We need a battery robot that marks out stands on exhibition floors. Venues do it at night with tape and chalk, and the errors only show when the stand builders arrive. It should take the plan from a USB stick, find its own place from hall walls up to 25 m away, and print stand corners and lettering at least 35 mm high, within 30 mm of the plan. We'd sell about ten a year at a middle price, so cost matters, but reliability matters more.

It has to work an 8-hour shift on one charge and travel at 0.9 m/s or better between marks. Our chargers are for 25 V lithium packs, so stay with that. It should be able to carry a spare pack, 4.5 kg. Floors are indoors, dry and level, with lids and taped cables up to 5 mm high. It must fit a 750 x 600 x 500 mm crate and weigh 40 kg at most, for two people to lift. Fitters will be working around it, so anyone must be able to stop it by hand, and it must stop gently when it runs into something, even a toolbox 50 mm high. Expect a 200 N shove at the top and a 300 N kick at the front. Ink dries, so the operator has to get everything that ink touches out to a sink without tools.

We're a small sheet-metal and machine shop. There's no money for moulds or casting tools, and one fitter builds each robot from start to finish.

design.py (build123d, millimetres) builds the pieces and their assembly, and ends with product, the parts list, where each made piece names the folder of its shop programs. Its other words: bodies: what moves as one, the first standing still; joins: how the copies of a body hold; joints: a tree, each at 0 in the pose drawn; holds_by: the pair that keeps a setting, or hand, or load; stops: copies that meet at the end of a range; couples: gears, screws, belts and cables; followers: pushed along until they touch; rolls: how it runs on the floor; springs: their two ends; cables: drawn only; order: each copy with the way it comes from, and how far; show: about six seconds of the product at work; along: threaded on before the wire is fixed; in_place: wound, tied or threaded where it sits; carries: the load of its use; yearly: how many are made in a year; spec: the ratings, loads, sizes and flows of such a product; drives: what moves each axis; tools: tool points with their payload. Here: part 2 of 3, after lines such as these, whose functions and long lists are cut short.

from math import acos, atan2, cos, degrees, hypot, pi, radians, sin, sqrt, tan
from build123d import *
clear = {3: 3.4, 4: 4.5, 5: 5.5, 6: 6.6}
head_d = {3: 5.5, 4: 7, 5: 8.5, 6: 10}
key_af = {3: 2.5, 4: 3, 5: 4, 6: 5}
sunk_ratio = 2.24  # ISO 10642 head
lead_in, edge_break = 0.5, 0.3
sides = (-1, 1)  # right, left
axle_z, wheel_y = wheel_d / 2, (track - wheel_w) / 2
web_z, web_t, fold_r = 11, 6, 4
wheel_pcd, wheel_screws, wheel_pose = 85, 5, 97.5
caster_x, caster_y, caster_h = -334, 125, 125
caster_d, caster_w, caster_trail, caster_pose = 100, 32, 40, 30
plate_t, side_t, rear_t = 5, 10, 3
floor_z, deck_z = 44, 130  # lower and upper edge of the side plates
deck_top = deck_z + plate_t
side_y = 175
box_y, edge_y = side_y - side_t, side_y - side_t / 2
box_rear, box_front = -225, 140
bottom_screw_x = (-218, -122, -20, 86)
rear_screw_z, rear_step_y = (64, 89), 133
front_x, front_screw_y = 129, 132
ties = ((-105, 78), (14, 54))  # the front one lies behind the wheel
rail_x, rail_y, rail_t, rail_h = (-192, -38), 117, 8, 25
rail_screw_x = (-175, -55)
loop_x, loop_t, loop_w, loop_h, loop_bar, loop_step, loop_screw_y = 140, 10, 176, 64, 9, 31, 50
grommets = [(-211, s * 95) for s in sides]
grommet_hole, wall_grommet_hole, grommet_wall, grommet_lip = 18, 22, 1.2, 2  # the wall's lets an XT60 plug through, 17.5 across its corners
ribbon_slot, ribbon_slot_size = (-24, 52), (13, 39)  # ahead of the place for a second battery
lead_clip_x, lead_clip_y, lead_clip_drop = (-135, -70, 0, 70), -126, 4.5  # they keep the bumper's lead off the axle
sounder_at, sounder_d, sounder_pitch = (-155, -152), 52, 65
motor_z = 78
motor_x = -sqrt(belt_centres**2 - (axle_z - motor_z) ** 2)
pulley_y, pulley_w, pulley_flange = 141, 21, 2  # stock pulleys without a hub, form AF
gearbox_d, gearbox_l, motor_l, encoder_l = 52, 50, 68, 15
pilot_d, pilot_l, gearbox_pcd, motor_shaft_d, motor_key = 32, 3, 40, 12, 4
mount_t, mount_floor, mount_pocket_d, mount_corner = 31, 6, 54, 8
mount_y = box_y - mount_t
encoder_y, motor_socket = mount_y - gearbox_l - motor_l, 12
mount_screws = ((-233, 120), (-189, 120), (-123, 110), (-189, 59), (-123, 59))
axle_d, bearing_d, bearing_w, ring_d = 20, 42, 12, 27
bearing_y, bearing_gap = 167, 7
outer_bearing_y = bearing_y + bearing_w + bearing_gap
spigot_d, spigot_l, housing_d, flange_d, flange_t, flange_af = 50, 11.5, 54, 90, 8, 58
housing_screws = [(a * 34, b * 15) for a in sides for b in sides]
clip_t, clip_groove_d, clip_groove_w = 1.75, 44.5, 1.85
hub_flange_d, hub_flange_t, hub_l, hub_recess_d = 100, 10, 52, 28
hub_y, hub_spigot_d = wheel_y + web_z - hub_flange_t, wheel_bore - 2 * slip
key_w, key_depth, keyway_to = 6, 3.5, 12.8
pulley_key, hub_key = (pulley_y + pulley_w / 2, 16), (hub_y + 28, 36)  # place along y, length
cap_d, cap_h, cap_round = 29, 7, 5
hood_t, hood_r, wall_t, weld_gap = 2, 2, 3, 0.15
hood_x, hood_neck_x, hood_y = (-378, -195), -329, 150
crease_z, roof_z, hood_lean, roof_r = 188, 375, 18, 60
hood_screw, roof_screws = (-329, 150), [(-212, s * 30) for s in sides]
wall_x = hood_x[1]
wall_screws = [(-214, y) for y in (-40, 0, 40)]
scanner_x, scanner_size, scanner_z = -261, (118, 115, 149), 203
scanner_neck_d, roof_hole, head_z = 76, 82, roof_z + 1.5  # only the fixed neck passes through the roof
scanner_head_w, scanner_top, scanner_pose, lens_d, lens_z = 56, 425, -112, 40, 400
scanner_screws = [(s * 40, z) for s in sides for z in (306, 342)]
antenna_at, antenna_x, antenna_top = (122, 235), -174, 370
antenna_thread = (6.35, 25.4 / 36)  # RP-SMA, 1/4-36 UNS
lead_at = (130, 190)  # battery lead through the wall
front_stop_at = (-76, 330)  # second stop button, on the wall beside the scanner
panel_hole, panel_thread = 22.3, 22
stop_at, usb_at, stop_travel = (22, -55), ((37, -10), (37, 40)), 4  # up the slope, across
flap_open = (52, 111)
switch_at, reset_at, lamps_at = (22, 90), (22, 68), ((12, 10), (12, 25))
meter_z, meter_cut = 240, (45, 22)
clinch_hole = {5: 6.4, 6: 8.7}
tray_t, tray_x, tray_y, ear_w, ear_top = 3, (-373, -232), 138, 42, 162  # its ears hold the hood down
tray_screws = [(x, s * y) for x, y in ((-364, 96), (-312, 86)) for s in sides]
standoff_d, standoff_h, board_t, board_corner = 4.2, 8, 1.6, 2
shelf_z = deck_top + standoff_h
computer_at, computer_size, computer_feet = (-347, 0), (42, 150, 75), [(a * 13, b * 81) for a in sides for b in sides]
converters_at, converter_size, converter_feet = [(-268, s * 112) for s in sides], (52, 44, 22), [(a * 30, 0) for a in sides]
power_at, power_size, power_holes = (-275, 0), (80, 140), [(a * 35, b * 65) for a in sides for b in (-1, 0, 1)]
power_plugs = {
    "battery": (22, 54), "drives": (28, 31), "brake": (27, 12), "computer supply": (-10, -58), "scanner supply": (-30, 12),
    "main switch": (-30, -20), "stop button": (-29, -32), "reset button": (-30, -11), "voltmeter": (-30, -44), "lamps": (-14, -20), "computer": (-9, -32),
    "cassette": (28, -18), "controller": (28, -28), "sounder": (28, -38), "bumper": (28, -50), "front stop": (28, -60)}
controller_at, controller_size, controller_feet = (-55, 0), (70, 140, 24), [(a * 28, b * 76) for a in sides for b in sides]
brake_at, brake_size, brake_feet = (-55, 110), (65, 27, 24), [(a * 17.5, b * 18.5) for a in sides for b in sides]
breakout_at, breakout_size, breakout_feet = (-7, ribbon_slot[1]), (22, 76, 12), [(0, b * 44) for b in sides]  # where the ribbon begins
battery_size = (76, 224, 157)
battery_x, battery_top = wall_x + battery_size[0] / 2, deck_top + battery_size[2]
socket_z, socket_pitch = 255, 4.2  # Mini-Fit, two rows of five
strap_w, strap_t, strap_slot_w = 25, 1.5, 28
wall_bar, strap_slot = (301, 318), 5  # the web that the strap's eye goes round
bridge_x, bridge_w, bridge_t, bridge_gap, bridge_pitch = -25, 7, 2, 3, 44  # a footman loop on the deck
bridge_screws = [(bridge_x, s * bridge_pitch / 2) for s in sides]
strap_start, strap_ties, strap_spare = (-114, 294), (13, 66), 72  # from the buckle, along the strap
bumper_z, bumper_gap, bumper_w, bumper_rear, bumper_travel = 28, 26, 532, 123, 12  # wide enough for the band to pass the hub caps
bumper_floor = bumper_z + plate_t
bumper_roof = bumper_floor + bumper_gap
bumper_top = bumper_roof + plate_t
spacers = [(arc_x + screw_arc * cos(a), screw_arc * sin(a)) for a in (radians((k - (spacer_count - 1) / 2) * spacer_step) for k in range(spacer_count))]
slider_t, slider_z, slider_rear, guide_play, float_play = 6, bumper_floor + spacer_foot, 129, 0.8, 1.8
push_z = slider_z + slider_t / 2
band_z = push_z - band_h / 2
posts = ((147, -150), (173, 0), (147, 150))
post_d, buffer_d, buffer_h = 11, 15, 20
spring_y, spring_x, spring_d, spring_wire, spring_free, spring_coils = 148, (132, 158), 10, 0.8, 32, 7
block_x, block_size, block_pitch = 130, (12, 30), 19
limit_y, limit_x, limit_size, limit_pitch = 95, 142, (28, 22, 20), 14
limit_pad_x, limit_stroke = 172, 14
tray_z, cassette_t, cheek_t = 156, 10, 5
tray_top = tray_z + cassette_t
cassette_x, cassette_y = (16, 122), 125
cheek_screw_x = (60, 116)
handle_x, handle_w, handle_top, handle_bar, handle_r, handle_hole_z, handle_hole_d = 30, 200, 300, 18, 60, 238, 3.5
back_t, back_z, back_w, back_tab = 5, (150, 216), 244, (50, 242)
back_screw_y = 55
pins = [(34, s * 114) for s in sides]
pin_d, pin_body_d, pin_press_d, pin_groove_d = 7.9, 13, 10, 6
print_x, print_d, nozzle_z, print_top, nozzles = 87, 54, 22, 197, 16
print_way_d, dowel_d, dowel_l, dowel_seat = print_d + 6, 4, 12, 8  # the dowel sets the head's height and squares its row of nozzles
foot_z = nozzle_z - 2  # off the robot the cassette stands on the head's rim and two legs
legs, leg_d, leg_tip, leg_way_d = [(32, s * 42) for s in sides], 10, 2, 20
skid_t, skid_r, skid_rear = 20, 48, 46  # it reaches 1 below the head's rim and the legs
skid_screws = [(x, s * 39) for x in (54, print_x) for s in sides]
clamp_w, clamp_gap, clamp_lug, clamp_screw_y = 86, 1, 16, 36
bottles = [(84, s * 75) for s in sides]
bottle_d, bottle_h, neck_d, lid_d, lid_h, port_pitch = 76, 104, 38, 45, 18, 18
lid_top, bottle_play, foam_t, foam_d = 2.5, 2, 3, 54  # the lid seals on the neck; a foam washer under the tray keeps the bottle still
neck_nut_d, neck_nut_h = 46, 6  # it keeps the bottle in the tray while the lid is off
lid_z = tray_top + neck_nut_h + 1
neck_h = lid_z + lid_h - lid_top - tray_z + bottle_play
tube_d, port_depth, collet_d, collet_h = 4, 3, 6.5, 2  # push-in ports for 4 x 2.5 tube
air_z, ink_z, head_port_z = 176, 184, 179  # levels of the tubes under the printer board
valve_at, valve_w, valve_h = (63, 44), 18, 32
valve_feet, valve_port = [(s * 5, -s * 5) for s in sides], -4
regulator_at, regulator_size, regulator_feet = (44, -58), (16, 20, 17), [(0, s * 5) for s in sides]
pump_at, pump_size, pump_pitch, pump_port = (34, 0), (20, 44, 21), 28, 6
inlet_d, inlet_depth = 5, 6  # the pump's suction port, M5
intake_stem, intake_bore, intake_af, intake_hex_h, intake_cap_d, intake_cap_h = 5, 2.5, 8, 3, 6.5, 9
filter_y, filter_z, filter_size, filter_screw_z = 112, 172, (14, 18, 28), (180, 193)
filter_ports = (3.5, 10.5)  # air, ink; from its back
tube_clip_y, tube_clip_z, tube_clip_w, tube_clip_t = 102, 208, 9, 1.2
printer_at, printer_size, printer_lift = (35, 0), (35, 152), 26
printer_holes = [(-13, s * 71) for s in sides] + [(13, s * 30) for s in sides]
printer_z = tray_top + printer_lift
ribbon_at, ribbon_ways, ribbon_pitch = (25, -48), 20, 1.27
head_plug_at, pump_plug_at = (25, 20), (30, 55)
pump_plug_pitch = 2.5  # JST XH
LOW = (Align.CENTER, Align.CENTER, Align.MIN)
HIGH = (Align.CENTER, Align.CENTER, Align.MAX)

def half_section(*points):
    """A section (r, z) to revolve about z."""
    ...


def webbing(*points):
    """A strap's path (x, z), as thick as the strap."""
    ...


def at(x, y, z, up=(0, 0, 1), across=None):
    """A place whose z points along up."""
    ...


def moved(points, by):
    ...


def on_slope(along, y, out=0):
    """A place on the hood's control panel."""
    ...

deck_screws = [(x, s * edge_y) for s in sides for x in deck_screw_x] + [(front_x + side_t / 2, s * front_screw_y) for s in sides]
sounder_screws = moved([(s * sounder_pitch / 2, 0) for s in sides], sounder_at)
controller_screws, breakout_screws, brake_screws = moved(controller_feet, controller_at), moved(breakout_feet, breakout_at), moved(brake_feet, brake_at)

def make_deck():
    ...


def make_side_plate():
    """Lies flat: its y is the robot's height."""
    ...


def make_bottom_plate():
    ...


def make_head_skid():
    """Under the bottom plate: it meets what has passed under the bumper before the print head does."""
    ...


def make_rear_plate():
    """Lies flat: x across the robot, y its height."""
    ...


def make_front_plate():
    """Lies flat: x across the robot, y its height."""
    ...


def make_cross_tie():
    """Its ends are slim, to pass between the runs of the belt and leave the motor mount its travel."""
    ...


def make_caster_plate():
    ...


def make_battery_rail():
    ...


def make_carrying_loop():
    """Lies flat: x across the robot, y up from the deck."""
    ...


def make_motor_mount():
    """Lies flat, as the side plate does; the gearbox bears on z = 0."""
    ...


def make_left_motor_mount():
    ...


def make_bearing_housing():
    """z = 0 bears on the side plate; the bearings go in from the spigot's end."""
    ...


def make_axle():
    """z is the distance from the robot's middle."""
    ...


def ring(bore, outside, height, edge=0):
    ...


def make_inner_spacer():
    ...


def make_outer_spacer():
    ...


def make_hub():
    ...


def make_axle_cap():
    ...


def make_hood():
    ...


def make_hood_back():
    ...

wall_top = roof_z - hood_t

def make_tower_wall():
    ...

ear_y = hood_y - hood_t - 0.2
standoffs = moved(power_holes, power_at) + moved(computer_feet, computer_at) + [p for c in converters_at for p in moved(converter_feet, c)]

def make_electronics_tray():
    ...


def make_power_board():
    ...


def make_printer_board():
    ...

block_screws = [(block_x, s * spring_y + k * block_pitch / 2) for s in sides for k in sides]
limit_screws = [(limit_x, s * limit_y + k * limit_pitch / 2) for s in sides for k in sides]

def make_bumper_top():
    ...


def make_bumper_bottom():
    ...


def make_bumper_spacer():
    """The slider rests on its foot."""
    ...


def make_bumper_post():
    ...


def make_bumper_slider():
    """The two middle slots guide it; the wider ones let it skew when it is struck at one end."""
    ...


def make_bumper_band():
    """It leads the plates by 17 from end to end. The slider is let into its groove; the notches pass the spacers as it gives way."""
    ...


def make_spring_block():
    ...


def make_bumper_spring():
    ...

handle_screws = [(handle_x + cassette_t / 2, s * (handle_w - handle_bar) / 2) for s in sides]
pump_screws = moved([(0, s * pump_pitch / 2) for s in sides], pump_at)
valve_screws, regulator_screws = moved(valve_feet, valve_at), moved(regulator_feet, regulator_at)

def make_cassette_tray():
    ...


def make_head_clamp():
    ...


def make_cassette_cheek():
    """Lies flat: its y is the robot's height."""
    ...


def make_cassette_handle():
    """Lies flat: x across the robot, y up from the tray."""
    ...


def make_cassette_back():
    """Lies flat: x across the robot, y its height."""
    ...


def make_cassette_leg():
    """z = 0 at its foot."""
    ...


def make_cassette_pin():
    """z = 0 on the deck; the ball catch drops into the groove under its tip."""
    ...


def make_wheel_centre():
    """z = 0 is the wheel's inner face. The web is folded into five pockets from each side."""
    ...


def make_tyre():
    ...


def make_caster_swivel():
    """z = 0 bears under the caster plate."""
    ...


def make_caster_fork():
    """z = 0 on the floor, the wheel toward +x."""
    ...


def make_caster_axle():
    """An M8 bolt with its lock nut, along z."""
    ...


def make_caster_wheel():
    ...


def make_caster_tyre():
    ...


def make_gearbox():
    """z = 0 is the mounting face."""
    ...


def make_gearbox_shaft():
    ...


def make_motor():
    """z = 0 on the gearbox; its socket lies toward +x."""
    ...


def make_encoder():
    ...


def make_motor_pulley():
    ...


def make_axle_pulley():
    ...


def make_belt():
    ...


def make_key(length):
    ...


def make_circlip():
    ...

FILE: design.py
# ---------------------------------------------------------------- bought: electrics
def make_scanner():
    """z = 0 under its body; the pads toward +x bear on the tower wall."""
    depth, width, height = scanner_size
    reach = wall_x - wall_t - scanner_x
    with BuildPart() as scanner:
        with BuildSketch():
            RectangleRounded(depth, width, 12)
        extrude(amount=height)
        chamfer(scanner.edges().group_by(Axis.Z)[-1], 3)
        with Locations(*[(0, y, 4) for y in {y for y, z in scanner_screws}]):
            Box(reach, 14, height - 6, align=(Align.MIN, Align.CENTER, Align.MIN))
        Cylinder(scanner_neck_d / 2, head_z - scanner_z - 0.3, align=LOW)
        with Locations((0, 0, head_z - scanner_z)):
            Hole(10.05, 20)
        with Locations(*[at(reach, y, z - scanner_z, (1, 0, 0)) for y, z in scanner_screws]):
            Hole(6 / 2, 12)
        with Locations(*[at(0, s * width / 2, 30, (0, s, 0)) for s in sides]):  # M12 plugs: data, supply
            Cylinder(7.5, 20, align=LOW)
    return scanner.part


def head_section(x, width, height, shoulder):
    with BuildSketch(Plane.YZ.offset(x)) as section:
        Polygon((-width / 2, 0), (width / 2, 0), (width / 2 - 2.5, height), (2.5 - width / 2, height), align=None)
        fillet(section.vertices().group_by(Axis.Y)[-1], shoulder)
    return section.sketch


def make_scanner_head():
    """The lens looks along +x."""
    half, height = scanner_head_w / 2, scanner_top - head_z
    with BuildPart() as head:
        loft([head_section(-half, scanner_head_w, height, 12), head_section(half, scanner_head_w - 2, height, 21)])
        with BuildSketch(Plane.XZ) as side:
            Polygon((-half, -1), (half, -1), (half - 2, height + 0.5), (3 - half, height + 0.5), align=None)
            fillet(side.vertices().group_by(Axis.Y)[-1].sort_by(Axis.X)[0], 12)
            fillet(side.vertices().group_by(Axis.Y)[-1].sort_by(Axis.X)[-1], 3)
        extrude(amount=scanner_head_w, both=True, mode=Mode.INTERSECT)
        with Locations(at(half, 0, lens_z - head_z, (1, 0, 0))):
            Hole(lens_d / 2, 6)
            Hole(lens_d / 2 + 1.5, 2.5)  # the rim round the lens
        Cylinder(10, 19.9, align=HIGH)
    return head.part


def make_scanner_lens():
    with BuildPart() as lens:
        Cylinder(lens_d / 2, 2, align=LOW)
    return lens.part


def unit_box(size, feet, foot_t=2, screw=3):
    """A cased module on a flange with holes for its screws."""
    with BuildPart() as box:
        with BuildSketch():
            RectangleRounded(size[0], size[1], 3)
        extrude(amount=size[2])
        with BuildSketch():
            RectangleRounded(max(size[0], 2 * max(x for x, y in feet) + 8), max(size[1], 2 * max(y for x, y in feet) + 10), 3)
        extrude(amount=foot_t)
        with Locations(*feet):
            Hole(clear[screw] / 2)
    return box.part


def make_computer():
    depth, width, height = computer_size
    with BuildPart() as computer:
        add(unit_box(computer_size, computer_feet))
        with Locations(at(-depth / 2, 0, height / 2, (-1, 0, 0))):
            with GridLocations(8, 1, 17, 1):
                Box(4, height - 12, 10, mode=Mode.SUBTRACT)  # cooling fins
        with Locations(*[(15, y, height) for along, y in usb_at]):
            Box(8, 16, 6, align=LOW)  # USB plugs
    return computer.part


def make_converter():
    with BuildPart() as converter:
        add(unit_box(converter_size, converter_feet))
        with Locations((0, 0, converter_size[2])):
            with GridLocations(6, 1, 7, 1):
                Box(3, converter_size[1], 8, mode=Mode.SUBTRACT)  # cooling fins
    return converter.part


def make_controller():
    with BuildPart() as controller:
        add(unit_box(controller_size, controller_feet))
        with Locations((-22, 0, controller_size[2])):
            Box(12, 124, 6, align=LOW)  # plug-in terminals
    return controller.part


def make_breakout():
    """Spring terminals at both ends, and the ribbon's latched plug between them."""
    with BuildPart() as breakout:
        add(unit_box(breakout_size, breakout_feet))
        with Locations((0, 0, breakout_size[2])):
            add(make_header(33))
    return breakout.part


def make_brake_resistor():
    """Both leads leave by the boss on its rear end."""
    length, width, height = brake_size
    with BuildPart() as resistor:
        add(unit_box(brake_size, brake_feet, 3, 4))
        with Locations((0, 0, height)):
            with GridLocations(1, 5, 1, 4):
                Box(length, 2, 4, mode=Mode.SUBTRACT)  # cooling fins
        with Locations((-length / 2, 0, height / 2)):
            Box(8, 12, 12, align=(Align.MAX, Align.CENTER, Align.CENTER))
    return resistor.part


def make_battery():
    depth, width, height = battery_size
    end = Plane.XZ.offset(width / 2)
    with BuildPart() as battery:
        Box(depth, width, height, align=LOW)
        chamfer(battery.edges().filter_by(Axis.Y), 1.5)
        with Locations((0, 0, height / 2)):  # a rim round each end
            for s in sides:
                with Locations((0, s * width / 2)):
                    Box(depth - 7, 4, height - 9, mode=Mode.SUBTRACT)
            Box(depth - 15, width - 1, height - 20)
        with Locations((0, 0, height)):  # the lid's seam
            Box(0.8, width - 8, 1.6, mode=Mode.SUBTRACT)
        with BuildSketch(end.offset(-1)):
            with Locations((0, socket_z - deck_top)):
                RectangleRounded(44, 36, 7)
        extrude(amount=10)
        fillet(battery.edges().group_by(Axis.Y)[0], 2)
        with Locations(at(0, -width / 2 - 9, socket_z - deck_top, (0, -1, 0))):
            Box(33, 24, 14, mode=Mode.SUBTRACT)
    return battery.part


def make_battery_socket():
    with BuildPart() as socket:
        Box(5 * socket_pitch + 2, 2 * socket_pitch + 2, 6, align=LOW)
        Box(5 * socket_pitch + 8, 5, 4, align=LOW)
        with Locations((0, -socket_pitch - 1)):
            Box(4, 3, 5, align=LOW)
        with Locations((0, 0, 1)):
            with GridLocations(socket_pitch, socket_pitch, 5, 2):
                Box(3, 3, 6, align=LOW, mode=Mode.SUBTRACT)
    return socket.part


def make_battery_plug():
    """An angled plug on the battery's left end"""
    with BuildPart() as plug:
        Box(30, 18, lead_at[0] + 8 - battery_size[1] / 2 + 0.5, align=LOW)
        chamfer(plug.edges().group_by(Axis.Z)[-1], 2)
    return plug.part


def make_strap_eye():
    behind, (low, high) = wall_x - wall_t - strap_t / 2, wall_bar
    low, high = low - strap_t / 2, high + strap_t / 2
    with BuildPart() as strap:
        extrude(webbing((-152, 306), (-160, 311), (-169, 315), (-180, 315), (-193, high), (behind, high), (behind, low), (-190, low - 1), (-181, 301), (-175, 307), (-172, 315)), strap_w / 2, both=True)
    return strap.part


strap_end = (bridge_x - bridge_w / 2 - 2, deck_top + bridge_gap + bridge_t + 5)
strap_way = Vector(strap_end[0] - strap_start[0], 0, strap_end[1] - strap_start[1]).normalized()
strap_ply = strap_t - 0.1  # two plies, pressed together


def on_strap(along, out=0):
    """A place on the strap's taut run: its z lies along the strap, and its y across."""
    return at(strap_start[0], 0, strap_start[1], tuple(strap_way), (-strap_way.Z, 0, strap_way.X)) * Pos(out, 0, along)


def make_strap():
    """From its sewn eye on the bridge through the buckle; its spare end is tied back along it."""
    rear, front = (bridge_x + s * (bridge_w + strap_t) / 2 for s in sides)
    under, over = deck_top + bridge_gap - strap_t / 2, deck_top + bridge_gap + bridge_t + strap_t / 2
    spare = [(p.X, p.Z) for p in (on_strap(along, strap_ply).position for along in (strap_spare, strap_ties[0] - 3))]
    with BuildPart() as strap:
        extrude(webbing(
            *spare, (-110, 299), (-116, 312), (-123, 321), (-131, 324), (-138, 321), (-141, 315), (-138, 307), strap_start,
            strap_end, (rear, over), (rear, under), (front, under), (front, over), (rear - 3, over + 8)), strap_w / 2, both=True)
    return strap.part


def make_strap_tie():
    """z lies along the strap."""
    inside = (strap_t + strap_ply, strap_w)
    with BuildPart() as tie:
        with BuildSketch():
            RectangleRounded(inside[0] + 2, inside[1] + 2, 1)
            Rectangle(*inside, mode=Mode.SUBTRACT)
        extrude(amount=1.8, both=True)
        with Locations((inside[0] / 2 + 1, 3 - strap_w / 2)):
            Box(5, 5, 4.6, align=(Align.MIN, Align.CENTER, Align.CENTER))  # its lock
    return tie.part


def make_strap_bridge():
    span = strap_slot_w + 2 * bridge_t
    with BuildPart() as bridge:
        with BuildSketch():
            SlotCenterToCenter(bridge_pitch, 11, rotation=90)
        extrude(amount=bridge_t)
        Box(bridge_w, span, bridge_gap + bridge_t, align=LOW)
        Box(12, strap_slot_w, bridge_gap, align=LOW, mode=Mode.SUBTRACT)
        with Locations(*[(0, s * bridge_pitch / 2) for s in sides]):
            Hole(clear[5] / 2)
    return bridge.part


def make_cam_buckle():
    with BuildPart() as buckle:
        with BuildSketch(Plane.XZ) as side:
            Polygon((-155, 305), (-128, battery_top + 3), (-124, battery_top), (-114, battery_top), (-113, 297), (-128, 311), (-145, 314), align=None)
            fillet(side.vertices(), 1.5)
        extrude(amount=strap_w / 2 + 4, both=True)
        with Locations(at(-140, 0, 305, (0, 1, 0))):
            Cylinder(2.2, strap_w + 10)  # the cam's pin
        add(make_strap(), mode=Mode.SUBTRACT)
        add(make_strap_eye(), mode=Mode.SUBTRACT)
    return buckle.part


def make_antenna():
    """z = 0 on the tower wall, the rod along +y."""
    reach = antenna_x - wall_x
    with BuildPart() as antenna:
        Cylinder(antenna_thread[0] / 2, 9, align=HIGH)
        Cylinder(5, reach, align=LOW)
        with Locations(at(0, -7, reach, (0, 1, 0))):
            Cone(6, 5, antenna_top - antenna_at[1] + 7, align=LOW)
        with Locations(at(0, antenna_top - antenna_at[1] - 2, reach, (0, cos(radians(18)), -sin(radians(18))))):
            Box(20, 20, 10, align=LOW, mode=Mode.SUBTRACT)
    return antenna.part


def make_stop_switch():
    with BuildPart() as switch:
        Cylinder(panel_thread / 2, 14, align=HIGH)
        Cylinder(panel_thread / 2 - 1, 38, align=HIGH)
        Cylinder(14, 4, align=LOW)
        with Locations((0, 0, 4)):
            Hole(6.05, 13)
    return switch.part


def make_stop_button():
    with BuildPart() as button:
        with Locations((0, 0, 4 + stop_travel)):
            Cylinder(16.5, 11, align=LOW)
            fillet(button.edges().sort_by(Axis.Z)[-1], 4)
            Cylinder(6, 12, align=HIGH)
    return button.part


def make_usb_socket():
    with BuildPart() as socket:
        Cylinder(panel_thread / 2, 14, align=HIGH)
        Cylinder(panel_thread / 2 - 1, 22, align=HIGH)
        Cylinder(13, 5, align=LOW)
        with Locations((14, 0, 0)):
            Box(8, 10, 5, align=LOW)  # the flap's root
        with Locations(at(15, 0, 5, (0, 1, 0))):
            Hole(2)
        with Locations((0, 0, 5)):
            Box(4.5, 12, 10, align=HIGH, mode=Mode.SUBTRACT)  # USB A
    return socket.part


def make_usb_flap():
    """A rubber lid on a tether, which starts at the origin and runs along -x."""
    with BuildPart() as flap:
        Cylinder(2, 8, rotation=(90, 0, 0))
        Box(24, 8, 2, align=(Align.MAX, Align.CENTER, Align.CENTER))
        with Locations((-32, 0)):
            Cylinder(12.5, 4)
    return flap.part


def make_usb_stick():
    with BuildPart() as stick:
        with BuildSketch():
            RectangleRounded(9, 18, 3)
        extrude(amount=56)
        Box(4.5, 12, 10, align=HIGH)
    return stick.part


def make_stick_eye():
    with BuildPart() as eye:
        Box(6, 10, 6, align=LOW)
        chamfer(eye.edges().group_by(Axis.Z)[-1], 1.5)
    return eye.part


def make_stick_tag():
    with BuildPart() as tag:
        Box(6, 10, 20, align=HIGH)
        chamfer(tag.edges().group_by(Axis.Z)[-1], 1.5)
    return tag.part


def make_panel_nut():
    with BuildPart() as nut:
        with BuildSketch():
            RegularPolygon(13, 8, major_radius=False)
            Circle(panel_thread / 2, mode=Mode.SUBTRACT)
        extrude(amount=4)
    return nut.part


def make_toggle_switch():
    with BuildPart() as switch:
        with Locations((0, 0, -hood_t)):
            Box(13, 8, 10, align=HIGH)
            Box(10, 0.8, 16, align=HIGH)
            Cylinder(3, 8, align=LOW)
        Cylinder(1.5, 14.7, align=LOW)
    return switch.part


def make_reset_button():
    with BuildPart() as button:
        with Locations((0, 0, -hood_t)):
            Cylinder(5, 10, align=HIGH)
            Box(6, 0.8, 16, align=HIGH)
            Cylinder(3, 8, align=LOW)
        Cylinder(2, 10, align=LOW)
    return button.part


def make_lamp():
    with BuildPart() as lamp:
        Cylinder(2.5, 8.6, align=LOW)
        fillet(lamp.edges().sort_by(Axis.Z)[-1], 2.4)
        Cylinder(2.9, 1, align=LOW)
        Box(3, 0.5, 4, align=HIGH)
    return lamp.part


def make_voltmeter():
    with BuildPart() as meter:
        Box(meter_cut[0] + 4, meter_cut[1] + 4, 2, align=LOW)
        Box(meter_cut[0] - 0.6, meter_cut[1] - 0.6, 15, align=HIGH)
        with Locations((0, 0, -hood_t - 0.1)):  # its catches
            with BuildSketch(Plane.XY.offset(-hood_t - 0.1)):
                Rectangle(meter_cut[0] + 1, 8)
            extrude(amount=-4, taper=12)
    return meter.part


def make_sounder():
    with BuildPart() as sounder:
        with BuildSketch():
            SlotCenterToCenter(sounder_pitch, 11)
        extrude(amount=1.5)
        Cylinder(sounder_d / 2, 4, align=LOW)
        Cylinder(12, 6.5, align=LOW)
        with Locations((0, 0, 6.5)):
            with PolarLocations(7, 6):
                Hole(1.2, 2)
        with Locations(*[(s * sounder_pitch / 2, 0) for s in sides]):
            Hole(clear[5] / 2)
    return sounder.part


def make_grommet(hole_d, sheet):
    """A snap bushing: z = 0 is the face of the sheet that its barb catches."""
    hole = hole_d / 2
    bore, lip = hole - grommet_wall, hole + grommet_lip
    with BuildPart() as grommet:
        revolve(half_section((bore, -3), (hole - 0.6, -3), (hole + 0.4, 0), (hole - 0.1, 0), (hole - 0.1, sheet), (lip, sheet), (lip, sheet + 1.5), (bore, sheet + 1.5)), Axis.Z)
    return grommet.part


def make_ribbon_grommet():
    """z = 0 under the deck; the ribbon's plug passes through it."""
    width, length = ribbon_slot_size
    with BuildPart() as grommet:
        for z, height, grow in ((-1.5, 1.5, 0.5), (0, plate_t, -0.1), (plate_t, 1.5, grommet_lip)):  # barb, neck, lip
            with BuildSketch(Plane.XY.offset(z)):
                RectangleRounded(width + 2 * grow, length + 2 * grow, 3 + grow)
                RectangleRounded(width - 3, length - 3, 1.5, mode=Mode.SUBTRACT)
            extrude(amount=height)
    return grommet.part


def make_cable_clip():
    """z = 0 under the deck; the lead runs along x."""
    with BuildPart() as clip:
        Box(13, 13, 1.5, align=HIGH)
        Box(5, 7, lead_clip_drop + 3.5, align=HIGH)
        with Locations(at(0, 0, -lead_clip_drop, (1, 0, 0))):
            Hole(2)
    return clip.part


def make_limit_switch():
    """z = 0 under the bumper's top plate, the plunger toward +x."""
    with BuildPart() as switch:
        Box(*limit_size, align=HIGH)
        with Locations(at(limit_size[0] / 2, 0, push_z - bumper_roof, (1, 0, 0))):
            Hole(2.55, limit_stroke + 9)
        with Locations(*[(0, s * limit_pitch / 2) for s in sides]):
            Hole(3 / 2, 8)
    return switch.part


def make_plunger():
    """z = 0 at its tip."""
    with BuildPart() as plunger:
        Cylinder(2.5, limit_pad_x - limit_x - limit_size[0] / 2 + 8, align=HIGH)
        chamfer(plunger.edges().sort_by(Axis.Z)[-1], 1)
    return plunger.part


def make_bumper_plug():
    with BuildPart() as plug:
        Box(7, 16, 7, align=LOW)
        chamfer(plug.edges().filter_by(Axis.Y), 1.5)
    return plug.part


def make_buffer():
    """Its stud points down."""
    with BuildPart() as buffer:
        Cylinder(buffer_d / 2, buffer_h, align=LOW)
        Cylinder(3, 12, align=HIGH)
        with Locations((0, 0, buffer_h)):
            Hole(3, 8)
    return buffer.part


# ---------------------------------------------------------------- bought: printer
def with_ports(part, *places):
    """A part with a push-in port at each place."""
    with BuildPart() as ported:
        add(part)
        with Locations(*places):
            Hole((tube_d + 0.1) / 2, port_depth)
            add(ring(tube_d + 0.1, collet_d, collet_h))
    return ported.part


def make_print_head():
    """z = 0 at the nozzles, which stand in a row across the robot, sunk in a rim."""
    height, rim = print_top - nozzle_z, nozzle_z - foot_z
    port = at(0, print_d / 2 + 2, head_port_z - nozzle_z, (0, 1, 0))
    with BuildPart() as head:
        with Locations((0, 0, -rim)):
            Cylinder(print_d / 2, height + rim, align=LOW)
        chamfer(head.edges().filter_by(GeomType.CIRCLE), 1)
        Cylinder(print_d / 2 - 3, rim, align=HIGH, mode=Mode.SUBTRACT)
        with Locations((0, 0, height - 9)):
            with PolarLocations(print_d / 2, 36):
                Box(1, 1.6, 12, mode=Mode.SUBTRACT)  # grip of the lid
        with Locations(at(-print_d / 2, 0, tray_z + cassette_t / 2 - nozzle_z, (-1, 0, 0))):
            Hole((dowel_d + 0.1) / 2, dowel_l - dowel_seat + 1)
        with Locations(port):
            Cylinder(4, 3, align=HIGH)
        with GridLocations(1, 2.8, 1, nozzles):
            Hole(0.5, 2)
    return with_ports(head.part, port)


def make_head_plug():
    with BuildPart() as plug:
        revolve(half_section((0, 0), (7, 0), (7, 8), (6, 8), (6, 11), (7, 11), (7, 16), (6.2, 17), (6.2, 37), (5.5, 38), (0, 38)), Axis.Z)
    return plug.part


def make_plug_boot():
    with BuildPart() as boot:
        Cone(5.2, 4.5, 11, align=LOW)
    return boot.part


def make_bottle():
    """z = 0 at its shoulder."""
    with BuildPart() as bottle:
        for wall, mode in ((0, Mode.ADD), (1.5, Mode.SUBTRACT)):
            with BuildSketch(Plane.XZ) as section:
                body, neck = bottle_d / 2 - wall, neck_d / 2 - 1.5 * wall
                Polygon((0, wall - bottle_h), (body, wall - bottle_h), (body, -wall), (neck, -wall), (neck, neck_h), (0, neck_h), align=None)
                fillet(section.vertices().group_by(Axis.X)[-1], 10 - wall)
            revolve(axis=Axis.Z, mode=mode)
    return bottle.part


def make_bottle_lid():
    """One port lets air in; the other has a dip tube. They stand still while the rim is turned"""
    ports = [(s * port_pitch / 2, 0, lid_h + port_depth) for s in sides]
    with BuildPart() as lid:
        Cylinder(lid_d / 2, lid_h, align=LOW)
        chamfer(lid.edges().sort_by(Axis.Z)[-1], 1.5)
        Cylinder(neck_d / 2, lid_h - lid_top, align=LOW, mode=Mode.SUBTRACT)
        with Locations(*ports):
            Cylinder(4, port_depth, align=HIGH)
        with Locations((port_pitch / 2, 0, lid_h)):
            Cylinder(tube_d / 2, lid_h + lid_z - tray_z + bottle_h - 5, align=HIGH)
        with Locations(*ports):
            Hole(1.2)
    return with_ports(lid.part, *ports)


def make_valve():
    """Ink and cleaner come in at its sides; the port toward +x leads to the head."""
    with BuildPart() as valve:
        Box(valve_w, valve_w, valve_h, align=LOW)
        chamfer(valve.edges().filter_by(Axis.Z), 1.5)
        with Locations(*valve_feet):
            Hole(3 / 2, 8)
        with Locations((0, 0, valve_h)):
            Hole(2.55, 8)
    return with_ports(valve.part, *[at(valve_port, s * valve_w / 2, ink_z - tray_top, (0, s, 0)) for s in sides], at(valve_w / 2, 0, head_port_z - tray_top, (1, 0, 0)))


def make_regulator():
    """Air comes in at +y; the outlet at -y and the gauge port at -x open into one regulated chamber. The screw toward +x sets the pressure."""
    depth, width, height = regulator_size
    with BuildPart() as regulator:
        Box(*regulator_size, align=LOW)
        chamfer(regulator.edges().filter_by(Axis.Z), 1)
        with Locations(at(depth / 2, 0, air_z - tray_top, (1, 0, 0))):
            Cylinder(4, 6, align=LOW)
        with Locations(*regulator_feet):
            Hole(3 / 2, 7.5)
    return with_ports(regulator.part, *[at(0, s * width / 2, air_z - tray_top, (0, s, 0)) for s in sides], at(-depth / 2, 0, air_z - tray_top, (-1, 0, 0)))


def make_valve_knob():
    with BuildPart() as knob:
        Cylinder(2.5, 8.1, align=HIGH)
        with BuildSketch():
            SlotOverall(22, 10, rotation=90)
        extrude(amount=8)
    return knob.part


def make_pump():
    """It draws air in at +y, and blows it out at -y."""
    outlet, inlet = (at(pump_port, s * pump_size[1] / 2, air_z - tray_top, (0, s, 0)) for s in sides)
    with BuildPart() as pump:
        Box(*pump_size, align=LOW)
        fillet(pump.edges().filter_by(Axis.Y).group_by(Axis.Z)[-1], 7)
        with Locations(*[at(0, s * pump_pitch / 2, 0, (0, 0, -1)) for s in sides]):
            Hole(3 / 2, 8)
        with Locations(inlet):
            Hole(inlet_d / 2, inlet_depth)
    return with_ports(pump.part, outlet)


def make_intake_filter():
    """z = 0 at its shoulder; free air passes through the porous cap into the bore."""
    with BuildPart() as intake:
        with BuildSketch():
            RegularPolygon(intake_af / 2, 6, major_radius=False)
        extrude(amount=intake_hex_h)
        Cylinder(inlet_d / 2, intake_stem, align=HIGH)
        chamfer(intake.edges().sort_by(Axis.Z)[0], lead_in)
        with Locations((0, 0, intake_hex_h)):
            Cylinder(intake_cap_d / 2, intake_cap_h, align=LOW)
        fillet(intake.edges().sort_by(Axis.Z)[-1], 1)
        with Locations(at(0, 0, -intake_stem, (0, 0, -1))):
            Hole(intake_bore / 2, intake_stem + intake_hex_h + intake_cap_h - 2)
    return intake.part


def make_filter():
    """Two filters in one block, for air and for ink; its back is x = 0."""
    depth, width, height = filter_size
    with BuildPart() as block:
        Box(*filter_size, align=(Align.MIN, Align.CENTER, Align.MIN))
        chamfer(block.edges().filter_by(Axis.Z), 1)
        with Locations(*[at(0, 0, z - filter_z, (-1, 0, 0)) for z in filter_screw_z]):
            Hole(4 / 2, 9)
    return with_ports(block.part, *[(x, 0, height) for x in filter_ports], *[at(depth, 0, z - filter_z, (1, 0, 0)) for z in (air_z, ink_z)])


def make_tube_clip():
    """z = 0 on the cassette's back, round its screw; the tube runs along y."""
    reach = filter_y - tube_clip_y
    with BuildPart() as clip:
        with BuildSketch(Plane.XZ):
            with Locations((reach, 0)):
                Rectangle(reach + 5, tube_clip_t, align=(Align.MAX, Align.MIN))
            with Locations((reach, filter_ports[0])):
                Circle(filter_ports[0] - 0.1)
                Circle(tube_d / 2 + 0.2, mode=Mode.SUBTRACT)
        extrude(amount=tube_clip_w / 2, both=True)
        Hole(clear[4] / 2)
    return clip.part


def make_ball_catch():
    """z = 0 at the top of its ball."""
    with BuildPart() as catch:
        with Locations((0, 0, -1.75)):
            Sphere(1.75)
        with Locations((0, 0, -1.1)):
            Cylinder(3, 14, align=HIGH)
    return catch.part


def make_board_pillar():
    with BuildPart() as pillar:
        with BuildSketch():
            RegularPolygon(2.75, 6, major_radius=False)
        extrude(amount=printer_lift)
        Cylinder(1.5, 6, align=HIGH)
        with Locations((0, 0, printer_lift)):
            Hole(1.5, 8)
    return pillar.part


def make_header(length):
    """A boxed header with its keyed plug."""
    with BuildPart() as header:
        Box(9, length, 9, align=LOW)
        Box(6, length - 3, 13, align=LOW)
    return header.part


# ---------------------------------------------------------------- bought: fasteners
def socket(af, top, depth):
    with BuildPart() as key:
        with BuildSketch(Plane.XY.offset(top)):
            RegularPolygon(af / 2, 6, major_radius=False)
        extrude(amount=-depth)
    return key.part


def make_cap_screw(d, length):
    with BuildPart() as screw:
        r, head, tip = d / 2, head_d[d] / 2, 0.1 * d
        revolve(half_section((0, -length), (r - tip, -length), (r, tip - length), (r, 0), (head, 0), (head, d - tip), (head - tip, d), (0, d)), Axis.Z)
        add(socket(key_af[d], d, 0.55 * d), mode=Mode.SUBTRACT)
    return screw.part


def make_sunk_screw(d, length):
    with BuildPart() as screw:
        r, head, tip = d / 2, d * sunk_ratio / 2, 0.1 * d
        revolve(half_section((0, -length), (r - tip, -length), (r, tip - length), (r, r - head), (head, 0), (0, 0)), Axis.Z)
        add(socket(key_af[d - 1], 0, 0.44 * d), mode=Mode.SUBTRACT)
    return screw.part


def make_button_screw(d, length):
    with BuildPart() as screw:
        r, head, tip = d / 2, 0.875 * d, 0.1 * d
        revolve(half_section((0, -length), (r - tip, -length), (r, tip - length), (r, 0), (head, 0), (head, tip), (0.9 * head, 0.22 * d), (0.4 * head, 0.55 * d), (0, 0.55 * d)), Axis.Z)
        add(socket(key_af[d - 1], 0.55 * d, 0.35 * d), mode=Mode.SUBTRACT)
    return screw.part


def make_set_screw(d, length):
    with BuildPart() as screw:
        Cylinder(d / 2, length, align=HIGH)
        chamfer(screw.edges().sort_by(Axis.Z)[0], 0.45)
        add(socket(d / 2, 0, 2), mode=Mode.SUBTRACT)
    return screw.part


def make_dowel():
    with BuildPart() as dowel:
        Cylinder(dowel_d / 2, dowel_l, align=LOW)
        chamfer(dowel.edges().filter_by(GeomType.CIRCLE), 0.4)
    return dowel.part


def make_nut(d, af, height, collar=0):
    with BuildPart() as nut:
        with BuildSketch():
            RegularPolygon(af / 2, 6, major_radius=False)
        extrude(amount=height)
        if collar:
            with Locations((0, 0, height)):
                Cone(0.47 * af, 0.4 * af, collar, align=LOW)
        Hole(d / 2)
    return nut.part


def make_clinch_nut(d, outside, height):
    with BuildPart() as nut:
        Cylinder(outside / 2, height, align=LOW)
        Cylinder(clinch_hole[d] / 2, 0.9, align=HIGH)
        Hole(d / 2)
    return nut.part


# ---------------------------------------------------------------- places
UP, DOWN, FORE, AFT, LEFT, RIGHT = (0, 0, 1), (0, 0, -1), (1, 0, 0), (-1, 0, 0), (0, 1, 0), (0, -1, 0)


def side(s, x, y, z, turn=0):
    """A place on the right (-1) or left (1), y from the middle, its z pointing outward."""
    return at(x, s * y, z, (0, s, 0)) * Rot(0, 0, -s * turn)


def axle(s, y):
    return side(s, 0, y, axle_z, wheel_pose)


def motor(s, y, turn=0):
    return side(s, motor_x, y, motor_z, turn)


def caster(s):
    return Pos(caster_x, s * caster_y) * Rot(0, 0, caster_pose)


def caster_hub(s):
    return caster(s) * at(caster_trail, 0, caster_d / 2, RIGHT)


def on(points, z, up=UP):
    return [at(x, y, z, up) for x, y in points]


FLIP = Rot(180, 0, 0)
scanner_head = Pos(scanner_x, 0, head_z) * Rot(0, 0, scanner_pose)
stick = on_slope(*usb_at[1], 5)
stick_tip = (stick * Pos(0, 0, 60)).position
tag_top = Vector(stick_tip.X - 6, stick_tip.Y, 302)
belt_slant = degrees(atan2(axle_z - motor_z, -motor_x))
bumper_plug_at = (bumper_rear + 3.5, -176)
stop_places = (on_slope(*stop_at), at(wall_x, *front_stop_at, FORE))

if __name__ == "__main__":
    side_plate, tie, rail, housing, shaft, hub, cap = make_side_plate(), make_cross_tie(), make_battery_rail(), make_bearing_housing(), make_axle(), make_hub(), make_axle_cap()
    inner_spacer, outer_spacer, circlip = make_inner_spacer(), make_outer_spacer(), make_circlip()
    inner_ring, outer_ring = ring(axle_d, ring_d, bearing_w), ring(ring_d + 0.6, bearing_d, bearing_w, 0.3)
    centre, tyre, short_key, long_key = make_wheel_centre(), make_tyre(), make_key(pulley_key[1]), make_key(hub_key[1])
    gearbox, gearbox_shaft, servo, encoder = make_gearbox(), make_gearbox_shaft(), make_motor(), make_encoder()
    motor_pulley, axle_pulley, belt, set_screw = make_motor_pulley(), make_axle_pulley(), make_belt(), make_set_screw(4, 4)
    swivel, fork, caster_axle, caster_wheel, caster_tyre = make_caster_swivel(), make_caster_fork(), make_caster_axle(), make_caster_wheel(), make_caster_tyre()
    spacer, post, buffer, block, spring = make_bumper_spacer(), make_bumper_post(), make_buffer(), make_spring_block(), make_bumper_spring()
    limit_switch, plunger, grommet, cable_clip, converter = make_limit_switch(), make_plunger(), make_grommet(grommet_hole, plate_t), make_cable_clip(), make_converter()
    usb_socket, usb_flap, panel_nut, lamp = make_usb_socket(), make_usb_flap(), make_panel_nut(), make_lamp()
    stop_switch, stop_button = make_stop_switch(), make_stop_button()
    cheek, pin, bottle, lid, twin_filter, catch, pillar = make_cassette_cheek(), make_cassette_pin(), make_bottle(), make_bottle_lid(), make_filter(), make_ball_catch(), make_board_pillar()
    leg, tube_clip, strap_tie = make_cassette_leg(), make_tube_clip(), make_strap_tie()
    m3x6, m3x12, m3x16, m4x8, m4x12, m4x16, m4x35, m5x8, m5x10, m5x12, m5x16, m5x20, m5x25, m6x10, m6x12, m6x16, m6x25 = (make_cap_screw(*s) for s in (
        (3, 6), (3, 12), (3, 16), (4, 8), (4, 12), (4, 16), (4, 35), (5, 8), (5, 10), (5, 12), (5, 16), (5, 20), (5, 25), (6, 10), (6, 12), (6, 16), (6, 25)))
    sunk16, sunk20, button12 = make_sunk_screw(5, 16), make_sunk_screw(5, 20), make_button_screw(6, 12)
    washer5, washer6, washer12 = ring(5.3, 10, 1), ring(6.4, 12, 1.6), ring(13, 24, 2.5)
    nut5, nut12, standoff = make_nut(5, 8, 4.7, 1.5), make_nut(12, 18, 10.8, 3.6), ring(3, standoff_d, standoff_h)
    foam_washer, neck_nut, nut4, switch_nut = ring(neck_d + 1, foam_d, foam_t), ring(neck_d, neck_nut_d, neck_nut_h, lead_in), make_nut(4, 7, 3.2), make_nut(6, 10, 3)
    clinch5, clinch6 = make_clinch_nut(5, 8.7, 2), make_clinch_nut(6, 11, 4)
    middle = tray_z + cassette_t / 2

    assembly = Compound(children=[
        Pos(0, 0, deck_z) * make_deck(),  # Deck-1

        *[at(0, y, 0, RIGHT) * side_plate for y in (-box_y, side_y)],  # Side plate
        Pos(0, 0, floor_z - plate_t) * make_bottom_plate(),  # Bottom plate-1
        Pos(0, 0, floor_z - plate_t - skid_t) * make_head_skid(),  # Head skid-1
        *[p * m4x16 for p in on(skid_screws, floor_z)],  # Skid screw
        at(box_rear - rear_t, 0, 0, FORE) * make_rear_plate(),  # Rear plate-1
        at(front_x, 0, 0, FORE) * make_front_plate(),  # Front plate-1
        *[at(x, 0, z, LEFT) * tie for x, z in ties],  # Cross tie
        Pos(0, 0, caster_h) * make_caster_plate(),  # Caster plate-1
        *[Pos(0, s * rail_y, deck_top) * rail for s in sides],  # Battery rail
        at(loop_x, 0, deck_top, FORE) * make_carrying_loop(),  # Carrying loop-1
        *[p * sunk16 for p in on(deck_screws, deck_top)],  # Deck screw
        *[at(x, s * edge_y, floor_z - plate_t, DOWN) * m5x10 for s in sides for x in bottom_screw_x],  # Bottom screw
        *[at(box_rear - rear_t, s * edge_y, z, AFT) * m4x12 for s in sides for z in rear_screw_z],  # Rear screw
        *[side(s, x, side_y, z) * m5x20 for s in sides for x, z in ties],  # Tie screw
        *[at(x, s * rail_y, deck_z, DOWN) * m4x12 for s in sides for x in rail_screw_x],  # Rail screw
        *[at(loop_x + loop_t / 2, s * loop_screw_y, deck_z, DOWN) * m5x12 for s in sides],  # Loop screw
        *[p * grommet for p in on(grommets, deck_z)],  # Deck grommet
        Pos(*ribbon_slot, deck_z) * make_ribbon_grommet(),  # Ribbon grommet-1
        *[Pos(x, lead_clip_y, deck_z) * cable_clip for x in lead_clip_x],  # Cable clip
        Pos(*sounder_at, deck_top) * make_sounder(),  # Sounder-1
        *[p * m5x8 for p in on(sounder_screws, deck_top + 1.5)],  # Sounder screw
        # drives
        side(-1, 0, mount_y, 0) * make_motor_mount(),  # Right motor mount-1
        side(1, 0, mount_y, 0) * make_left_motor_mount(),  # Left motor mount-1
        *[side(s, x, side_y, z) * washer6 for s in sides for x, z in mount_screws],  # Mount washer
        *[side(s, x, side_y + 1.6, z) * m6x25 for s in sides for x, z in mount_screws],  # Mount screw
        *[motor(s, mount_y) * gearbox for s in sides],  # Gearbox
        *[motor(s, mount_y) * gearbox_shaft for s in sides],  # Gearbox shaft
        *[motor(s, mount_y - gearbox_l, 90) * servo for s in sides],  # Motor
        *[motor(s, encoder_y, 90) * encoder for s in sides],  # Encoder
        *[motor(s, mount_y + mount_floor) * p * sunk16 for s in sides for p in PolarLocations(gearbox_pcd / 2, 4, 45)],  # Gearbox screw
        *[motor(s, pulley_y) * motor_pulley for s in sides],  # Motor pulley
        *[side(s, motor_x, pulley_y + pulley_w / 2, motor_z) * at(motor_shaft_d / 2 + 4, 0, 0, FORE) * set_screw for s in sides],  # Set screw
        *[side(s, 0, pulley_y + pulley_w / 2, axle_z, belt_slant) * belt for s in sides],  # Belt
        *[axle(s, pulley_y) * axle_pulley for s in sides],  # Axle pulley
        *[side(s, 0, side_y, axle_z) * housing for s in sides],  # Bearing housing
        *[side(s, x, side_y + flange_t, axle_z + z) * m5x16 for s in sides for x, z in housing_screws],  # Housing screw
        *[axle(s, y) * inner_ring for s in sides for y in (bearing_y, outer_bearing_y)],  # Bearing inner ring
        *[axle(s, y) * outer_ring for s in sides for y in (bearing_y, outer_bearing_y)],  # Bearing outer ring
        *[axle(s, y + bearing_w) * inner_spacer for s in sides for y in (bearing_y, outer_bearing_y)],  # Inner spacer
        *[axle(s, bearing_y + bearing_w) * outer_spacer for s in sides],  # Outer spacer
        *[axle(s, bearing_y - clip_t) * circlip for s in sides],  # Circlip
        *[axle(s, 0) * shaft for s in sides],  # Axle
        *[axle(s, pulley_key[0]) * at(axle_d / 2 - key_depth, 0, 0, FORE, UP) * short_key for s in sides],  # Pulley key
        *[axle(s, hub_key[0]) * at(axle_d / 2 - key_depth, 0, 0, FORE, UP) * long_key for s in sides],  # Hub key
        *[axle(s, hub_y) * hub for s in sides],  # Hub
        *[p * cap for s in sides for p in (axle(s, pulley_y) * FLIP, axle(s, hub_y + hub_l))],  # Axle cap
        *[p * Pos(0, 0, cap_h) * sunk20 for s in sides for p in (axle(s, pulley_y) * FLIP, axle(s, hub_y + hub_l))],  # Cap screw
        *[axle(s, wheel_y) * centre for s in sides],  # Wheel centre
        *[axle(s, wheel_y) * tyre for s in sides],  # Tyre
        *[axle(s, wheel_y + web_z + web_t) * p * m6x16 for s in sides for p in PolarLocations(wheel_pcd / 2, wheel_screws)],  # Wheel screw
        Pos(*controller_at, floor_z) * make_controller(),  # Motor controller-1
        *[p * m3x6 for p in on(controller_screws, floor_z + 2)],  # Controller screw
        Pos(*breakout_at, floor_z) * make_breakout(),  # Ribbon breakout-1
        *[p * m3x6 for p in on(breakout_screws, floor_z + 2)],  # Breakout screw
        Pos(*brake_at, floor_z) * make_brake_resistor(),  # Brake resistor-1
        *[p * m4x8 for p in on(brake_screws, floor_z + 3)],  # Resistor screw
        # casters
        *[Pos(caster_x, s * caster_y, caster_h) * swivel for s in sides],  # Caster swivel
        *[caster(s) * fork for s in sides],  # Caster fork
        *[caster_hub(s) * caster_axle for s in sides],  # Caster axle
        *[caster_hub(s) * caster_wheel for s in sides],  # Caster wheel
        *[caster_hub(s) * caster_tyre for s in sides],  # Caster tyre
        *[Pos(caster_x, s * caster_y, deck_top) * washer12 for s in sides],  # Caster washer
        *[Pos(caster_x, s * caster_y, deck_top + 2.5) * nut12 for s in sides],  # Caster nut
        # tower
        make_tower_wall(),  # Tower wall-1
        *[p * m5x16 for p in on(wall_screws, deck_top + wall_t)],  # Wall screw
        *[p * nut5 for p in on(wall_screws, deck_z, DOWN)],  # Wall nut
        *[p * clinch6 for p in on(roof_screws, wall_top - wall_t, DOWN)],  # Roof nut
        at(wall_x - wall_t, *lead_at, FORE) * make_grommet(wall_grommet_hole, wall_t),  # Wall grommet-1
        at(wall_x, *antenna_at, FORE) * make_antenna(),  # Antenna-1
        at(wall_x - wall_t, *antenna_at, AFT) * make_nut(antenna_thread[0], 8, 2.4),  # Antenna nut-1
        Pos(scanner_x, 0, scanner_z) * make_scanner(),  # Scanner-1
        scanner_head * make_scanner_head(),  # Scanner head-1
        scanner_head * at(scanner_head_w / 2 - 6, 0, lens_z - head_z, FORE) * make_scanner_lens(),  # Scanner lens-1
        *[at(wall_x, y, z, FORE) * button12 for y, z in scanner_screws],  # Scanner screw
        Pos(0, 0, deck_top) * make_electronics_tray(),  # Electronics tray-1
        *[p * m4x12 for p in on(tray_screws, deck_top + tray_t)],  # Tray screw
        *[side(s, hood_screw[0], ear_y - tray_t, hood_screw[1]) * FLIP * clinch5 for s in sides],  # Ear nut
        *[p * standoff for p in on(standoffs, deck_top)],  # Standoff
        Pos(*power_at, shelf_z) * make_power_board(),  # Power board-1
        Pos(*computer_at, shelf_z) * make_computer(),  # Computer-1
        Pos(*converters_at[0], shelf_z) * converter,  # Computer converter-1
        Pos(*converters_at[1], shelf_z) * make_converter(),  # Scanner converter-1
        *[p * m3x6 for p in on(standoffs[:len(power_holes)], shelf_z + board_t) + on(standoffs[len(power_holes):], shelf_z + 2)],  # Module screw
        make_hood(),  # Hood-1
        make_hood_back(),  # Hood back-1
        *[side(s, hood_screw[0], hood_y, hood_screw[1]) * washer5 for s in sides],  # Hood washer
        *[side(s, hood_screw[0], hood_y + 1, hood_screw[1]) * m5x10 for s in sides],  # Hood screw
        *[p * m6x10 for p in on(roof_screws, roof_z)],  # Roof screw
        *[p * stop_switch for p in stop_places],  # Stop switch
        *[p * stop_button for p in stop_places],  # Stop button
        *[on_slope(*p) * usb_socket for p in usb_at],  # USB socket
        *[on_slope(a + 15, y, 5) * Rot(0, angle, 0) * usb_flap for (a, y), angle in zip(usb_at, flap_open)],  # USB flap
        *[p * panel_nut for p in (*[on_slope(*a, -hood_t) * FLIP for a in (stop_at, *usb_at)], at(wall_x - wall_t, *front_stop_at, AFT))],  # Panel nut
        stick * make_usb_stick(),  # USB stick-1
        stick * Pos(0, 0, 56) * make_stick_eye(),  # Stick eye-1
        Pos(tag_top) * make_stick_tag(),  # Stick tag-1
        on_slope(*switch_at) * make_toggle_switch(),  # Main switch-1
        on_slope(*reset_at) * make_reset_button(),  # Reset button-1
        *[on_slope(*p) * switch_nut for p in (switch_at, reset_at)],  # Switch nut
        *[on_slope(*p, -hood_t - 1) * lamp for p in lamps_at],  # Mode lamp
        at(hood_x[0], 0, meter_z, AFT) * make_voltmeter(),  # Voltmeter-1
        # battery
        Pos(battery_x, 0, deck_top) * make_battery(),  # Battery-1
        at(battery_x, -battery_size[1] / 2 - 2, socket_z, RIGHT) * make_battery_socket(),  # Battery socket-1
        at(battery_x, battery_size[1] / 2 - 0.5, lead_at[1], LEFT) * make_battery_plug(),  # Battery plug-1
        make_strap_eye(),  # Strap eye-1
        make_cam_buckle(),  # Cam buckle-1
        make_strap(),  # Strap-1
        *[on_strap(along, strap_ply / 2) * Rot(0, 180 * k, 0) * strap_tie for k, along in enumerate(strap_ties)],  # Strap tie
        Pos(bridge_x, 0, deck_top) * make_strap_bridge(),  # Strap bridge-1
        *[p * m5x8 for p in on(bridge_screws, deck_top + bridge_t)],  # Bridge screw
        # bumper
        Pos(0, 0, bumper_roof) * make_bumper_top(),  # Bumper top-1
        Pos(0, 0, bumper_z) * make_bumper_bottom(),  # Bumper bottom-1
        *[p * spacer for p in on(spacers, bumper_floor)],  # Bumper spacer
        *[Pos(block_x, s * spring_y, bumper_floor) * block for s in sides],  # Spring block
        *[p * m4x35 for p in on(spacers + block_screws, bumper_top)],  # Bumper screw
        Pos(0, 0, slider_z) * make_bumper_slider(),  # Bumper slider-1
        Pos(0, 0, band_z) * make_bumper_band(),  # Bumper band-1
        *[at(spring_x[0], s * spring_y, push_z, FORE) * spring for s in sides],  # Bumper spring
        *[Pos(limit_x, s * limit_y, bumper_roof) * limit_switch for s in sides],  # Bumper switch
        *[at(limit_pad_x, s * limit_y, push_z, FORE) * plunger for s in sides],  # Switch plunger
        *[p * m3x12 for p in on(limit_screws, bumper_top)],  # Switch screw
        Pos(*bumper_plug_at, bumper_top) * make_bumper_plug(),  # Bumper plug-1
        *[p * post for p in on(posts, bumper_top)],  # Bumper post
        *[p * m6x16 for p in on(posts, bumper_roof, DOWN)],  # Post screw
        *[p * buffer for p in on(posts, deck_z - buffer_h)],  # Rubber buffer
        *[p * m6x12 for p in on(posts, deck_top)],  # Buffer screw
        # print cassette
        *[p * pin for p in on(pins, deck_top)],  # Cassette pin
        Pos(0, 0, tray_z) * make_cassette_tray(),  # Cassette tray-1
        *[at(0, y, 0, RIGHT) * cheek for y in (-cassette_y, cassette_y + cheek_t)],  # Cassette cheek
        *[side(s, x, cassette_y + cheek_t, middle) * m5x12 for s in sides for x in cheek_screw_x],  # Cheek screw
        at(handle_x, 0, tray_top, FORE) * make_cassette_handle(),  # Cassette handle-1
        *[p * m5x20 for p in on(handle_screws, tray_z, DOWN)],  # Handle screw
        at(cassette_x[0] - back_t, 0, 0, FORE) * make_cassette_back(),  # Cassette back-1
        *[at(cassette_x[0] - back_t, s * back_screw_y, middle, AFT) * m5x12 for s in sides],  # Back screw
        *[at(x - pin_groove_d / 2, y, middle, FORE) * catch for x, y in pins],  # Ball catch
        *[p * leg for p in on(legs, foot_z)],  # Cassette leg
        *[p * m5x20 for p in on(legs, tray_top)],  # Leg screw
        at(print_x - print_d / 2 - dowel_seat, 0, middle, FORE) * make_dowel(),  # Head dowel-1
        Pos(print_x, 0, tray_z) * make_head_clamp(),  # Head clamp-1
        *[at(print_x + clamp_lug, s * clamp_screw_y, middle, FORE) * m5x25 for s in sides],  # Clamp screw
        Pos(print_x, 0, nozzle_z) * make_print_head(),  # Print head-1
        Pos(print_x, 0, print_top) * make_head_plug(),  # Head plug-1
        Pos(print_x, 0, print_top + 38) * make_plug_boot(),  # Plug boot-1
        *[p * bottle for p in on(bottles, tray_z - bottle_play)],  # Bottle
        *[p * foam_washer for p in on(bottles, tray_z - foam_t)],  # Bottle washer
        *[p * neck_nut for p in on(bottles, tray_top)],  # Bottle nut
        *[p * lid for p in on(bottles, lid_z)],  # Bottle lid
        Pos(*valve_at, tray_top) * make_valve(),  # Flush valve-1
        Pos(*valve_at, tray_top + valve_h + 0.2) * make_valve_knob(),  # Valve knob-1
        *[p * m3x16 for p in on(valve_screws, tray_z, DOWN)],  # Valve screw
        Pos(*regulator_at, tray_top) * make_regulator(),  # Air regulator-1
        *[p * m3x16 for p in on(regulator_screws, tray_z, DOWN)],  # Regulator screw
        Pos(*pump_at, tray_top) * make_pump(),  # Air pump-1
        *[p * m3x16 for p in on(pump_screws, tray_z, DOWN)],  # Pump screw
        at(pump_at[0] + pump_port, pump_size[1] / 2, air_z, LEFT) * make_intake_filter(),  # Intake filter-1
        *[Pos(cassette_x[0], s * filter_y, filter_z) * twin_filter for s in sides],  # Twin filter
        *[at(cassette_x[0] - back_t, s * filter_y, z, AFT) * m4x12 for s in sides for z in filter_screw_z],  # Filter screw
        *[at(cassette_x[0], s * tube_clip_y, tube_clip_z, FORE, (0, s, 0)) * tube_clip for s in sides],  # Tube clip
        *[at(cassette_x[0] - back_t, s * tube_clip_y, tube_clip_z, AFT) * m4x12 for s in sides],  # Clip screw
        *[at(cassette_x[0] + tube_clip_t, s * tube_clip_y, tube_clip_z, FORE) * nut4 for s in sides],  # Clip nut
        *[p * pillar for p in on(moved(printer_holes, printer_at), tray_top)],  # Board pillar
        Pos(*printer_at, printer_z) * make_printer_board(),  # Printer board-1
        *[p * m3x6 for p in on(moved(printer_holes, printer_at), printer_z + board_t)],  # Board screw
        Pos(*ribbon_at, printer_z + board_t) * make_header(33),  # Ribbon header-1
        Pos(*head_plug_at, printer_z + board_t) * make_header(33),  # Head header-1
    ])


# ---------------------------------------------------------------- cables and tubes
def bow(d, finish, *stations):
    """A cable through (point, direction) stations."""
    return {"d": d, "finish": finish, "through": [["frame", [round(v, 2) for v in Vector(p)], [round(v, 3) for v in Vector(way).normalized()]] for p, way in stations]}


def run(d, finish, *points, bend=4.5):
    """A cable along straight runs, with each corner rounded as widely as its neighbours allow, up to a radius of bend diameters."""
    points = [Vector(p) for p in points]
    legs = [b - a for a, b in zip(points, points[1:])]
    turns = [0, *(tan(radians(a.get_angle(b) / 2)) for a, b in zip(legs, legs[1:])), 0]
    stations = [(points[0], legs[0])]
    for k in range(1, len(legs)):
        reach = turns[k] * min(bend * d, 0.98 * legs[k - 1].length / (turns[k - 1] + turns[k]), 0.98 * legs[k].length / (turns[k] + turns[k + 1]))
        stations += [(points[k] - legs[k - 1].normalized() * reach, legs[k - 1]), (points[k] + legs[k].normalized() * reach, legs[k])]
    return bow(d, finish, *stations, (points[-1], legs[-1]))


def plug(name, level):
    """From a plug on the power board straight up to a level."""
    (x, y), = moved([power_plugs[name]], power_at)
    return [(x, y, shelf_z + board_t), (x, y, level)]


def terminal(y, level):
    """From a level straight down into the motor controller."""
    return [(controller_at[0] - 22, y, level), (controller_at[0] - 22, y, floor_z + controller_size[2] + 6)]


def breakout(dx, dy, level):
    """From a level straight down into a terminal of the ribbon's breakout."""
    (x, y), = moved([(dx, dy)], breakout_at)
    return [(x, y, level), (x, y, floor_z + breakout_size[2])]


def through_deck(hole, level, under, shift=(0, 0)):
    (x, y), = moved([hole], shift)
    return [(x, y, level), (x, y, under)]


def behind(place, depth, lead):
    """Out of the back of a part in the control panel."""
    return [on_slope(*place, -depth).position, on_slope(*place, -depth - lead).position]


def ribbon_core(k):
    offset = (k - (ribbon_ways - 1) / 2) * ribbon_pitch
    stations = (  # middle, direction, direction of its width
        ((*breakout_at, floor_z + breakout_size[2] + 13), UP, LEFT), ((*ribbon_slot, deck_z - 2), UP, LEFT), ((*ribbon_slot, deck_top + 2), UP, LEFT),
        ((-61, 46, 176), (-0.5, 0, 1), (0.7, 0.7, 0.3)), ((-69, 40, 206), (0.1, -0.3, 1), (0.8, 0.6, 0.1)), ((-42, 18, 240), (1, -0.7, 0.35), (0.45, 0.8, 0.3)),
        ((-18, -10, 237), (1, -1, -0.3), (0.35, 0.55, -0.7)), ((8, -42, 226), (1, -0.5, -0.3), (0.35, 0.9, -0.1)), ((*ribbon_at, printer_z + board_t + 13), DOWN, LEFT))
    colour = ("#a8302a", "#b8603a", "#3d4a3c", "#2c4660", "#2a2a2c")[k % 5]
    return bow(1.2, f"{colour} plastic", *[(Vector(p) + Vector(width).normalized() * offset, way) for p, way, width in stations])


def bottle_tube(s, port, top, finish):
    """From a filter to a bottle's lid: port 0 is for air, 1 for ink or cleaner."""
    start, end, y = cassette_x[0] + filter_ports[port], bottles[0][0] + (port - 0.5) * port_pitch, s * bottles[1][1]
    rise = filter_z + filter_size[2] + collet_h if port else tube_clip_z + tube_clip_w / 2
    return bow(
        tube_d, finish, ((start, s * filter_y, filter_z + filter_size[2] - port_depth), UP), ((start, s * filter_y, rise), UP),
        (((start + end) / 2 - 2, s * (filter_y - 6 + 4 * port), top), (1, -s * 0.4, 0)), ((end, y, lid_z + lid_h + port_depth + collet_h), DOWN), ((end, y, lid_z + lid_h), DOWN))


BLACK, GREY, TUBE = "black rubber", "grey plastic", "white plastic"
converter_top, computer_y = shelf_z + converter_size[2], computer_size[1] / 2
scanner_plug_y, scanner_plug_z = scanner_size[1] / 2 + 20, scanner_z + 30
filter_x, gap_x = cassette_x[0] + filter_size[0] - port_depth, scanner_x - scanner_size[0] / 2 - 3
pump_x, pump_y, air_x, ink_x = pump_at[0] + pump_port, pump_size[1] / 2 - port_depth, regulator_at[0], 56.5
regulator_y, valve_x, valve_y = regulator_size[1] / 2 - port_depth, valve_at[0] + valve_port, valve_w / 2 - port_depth
gauge_x, cross_x = air_x - regulator_size[0] / 2 + port_depth, (cassette_x[0] + pump_at[0] - pump_size[0] / 2) / 2
pump_pins = moved([(s * pump_plug_pitch / 2, 0) for s in sides], pump_plug_at)  # 12 V, and the switched return
brake_lead = (brake_at[0] - brake_size[0] / 2 - 4, brake_at[1])
switch_side = limit_size[1] / 2
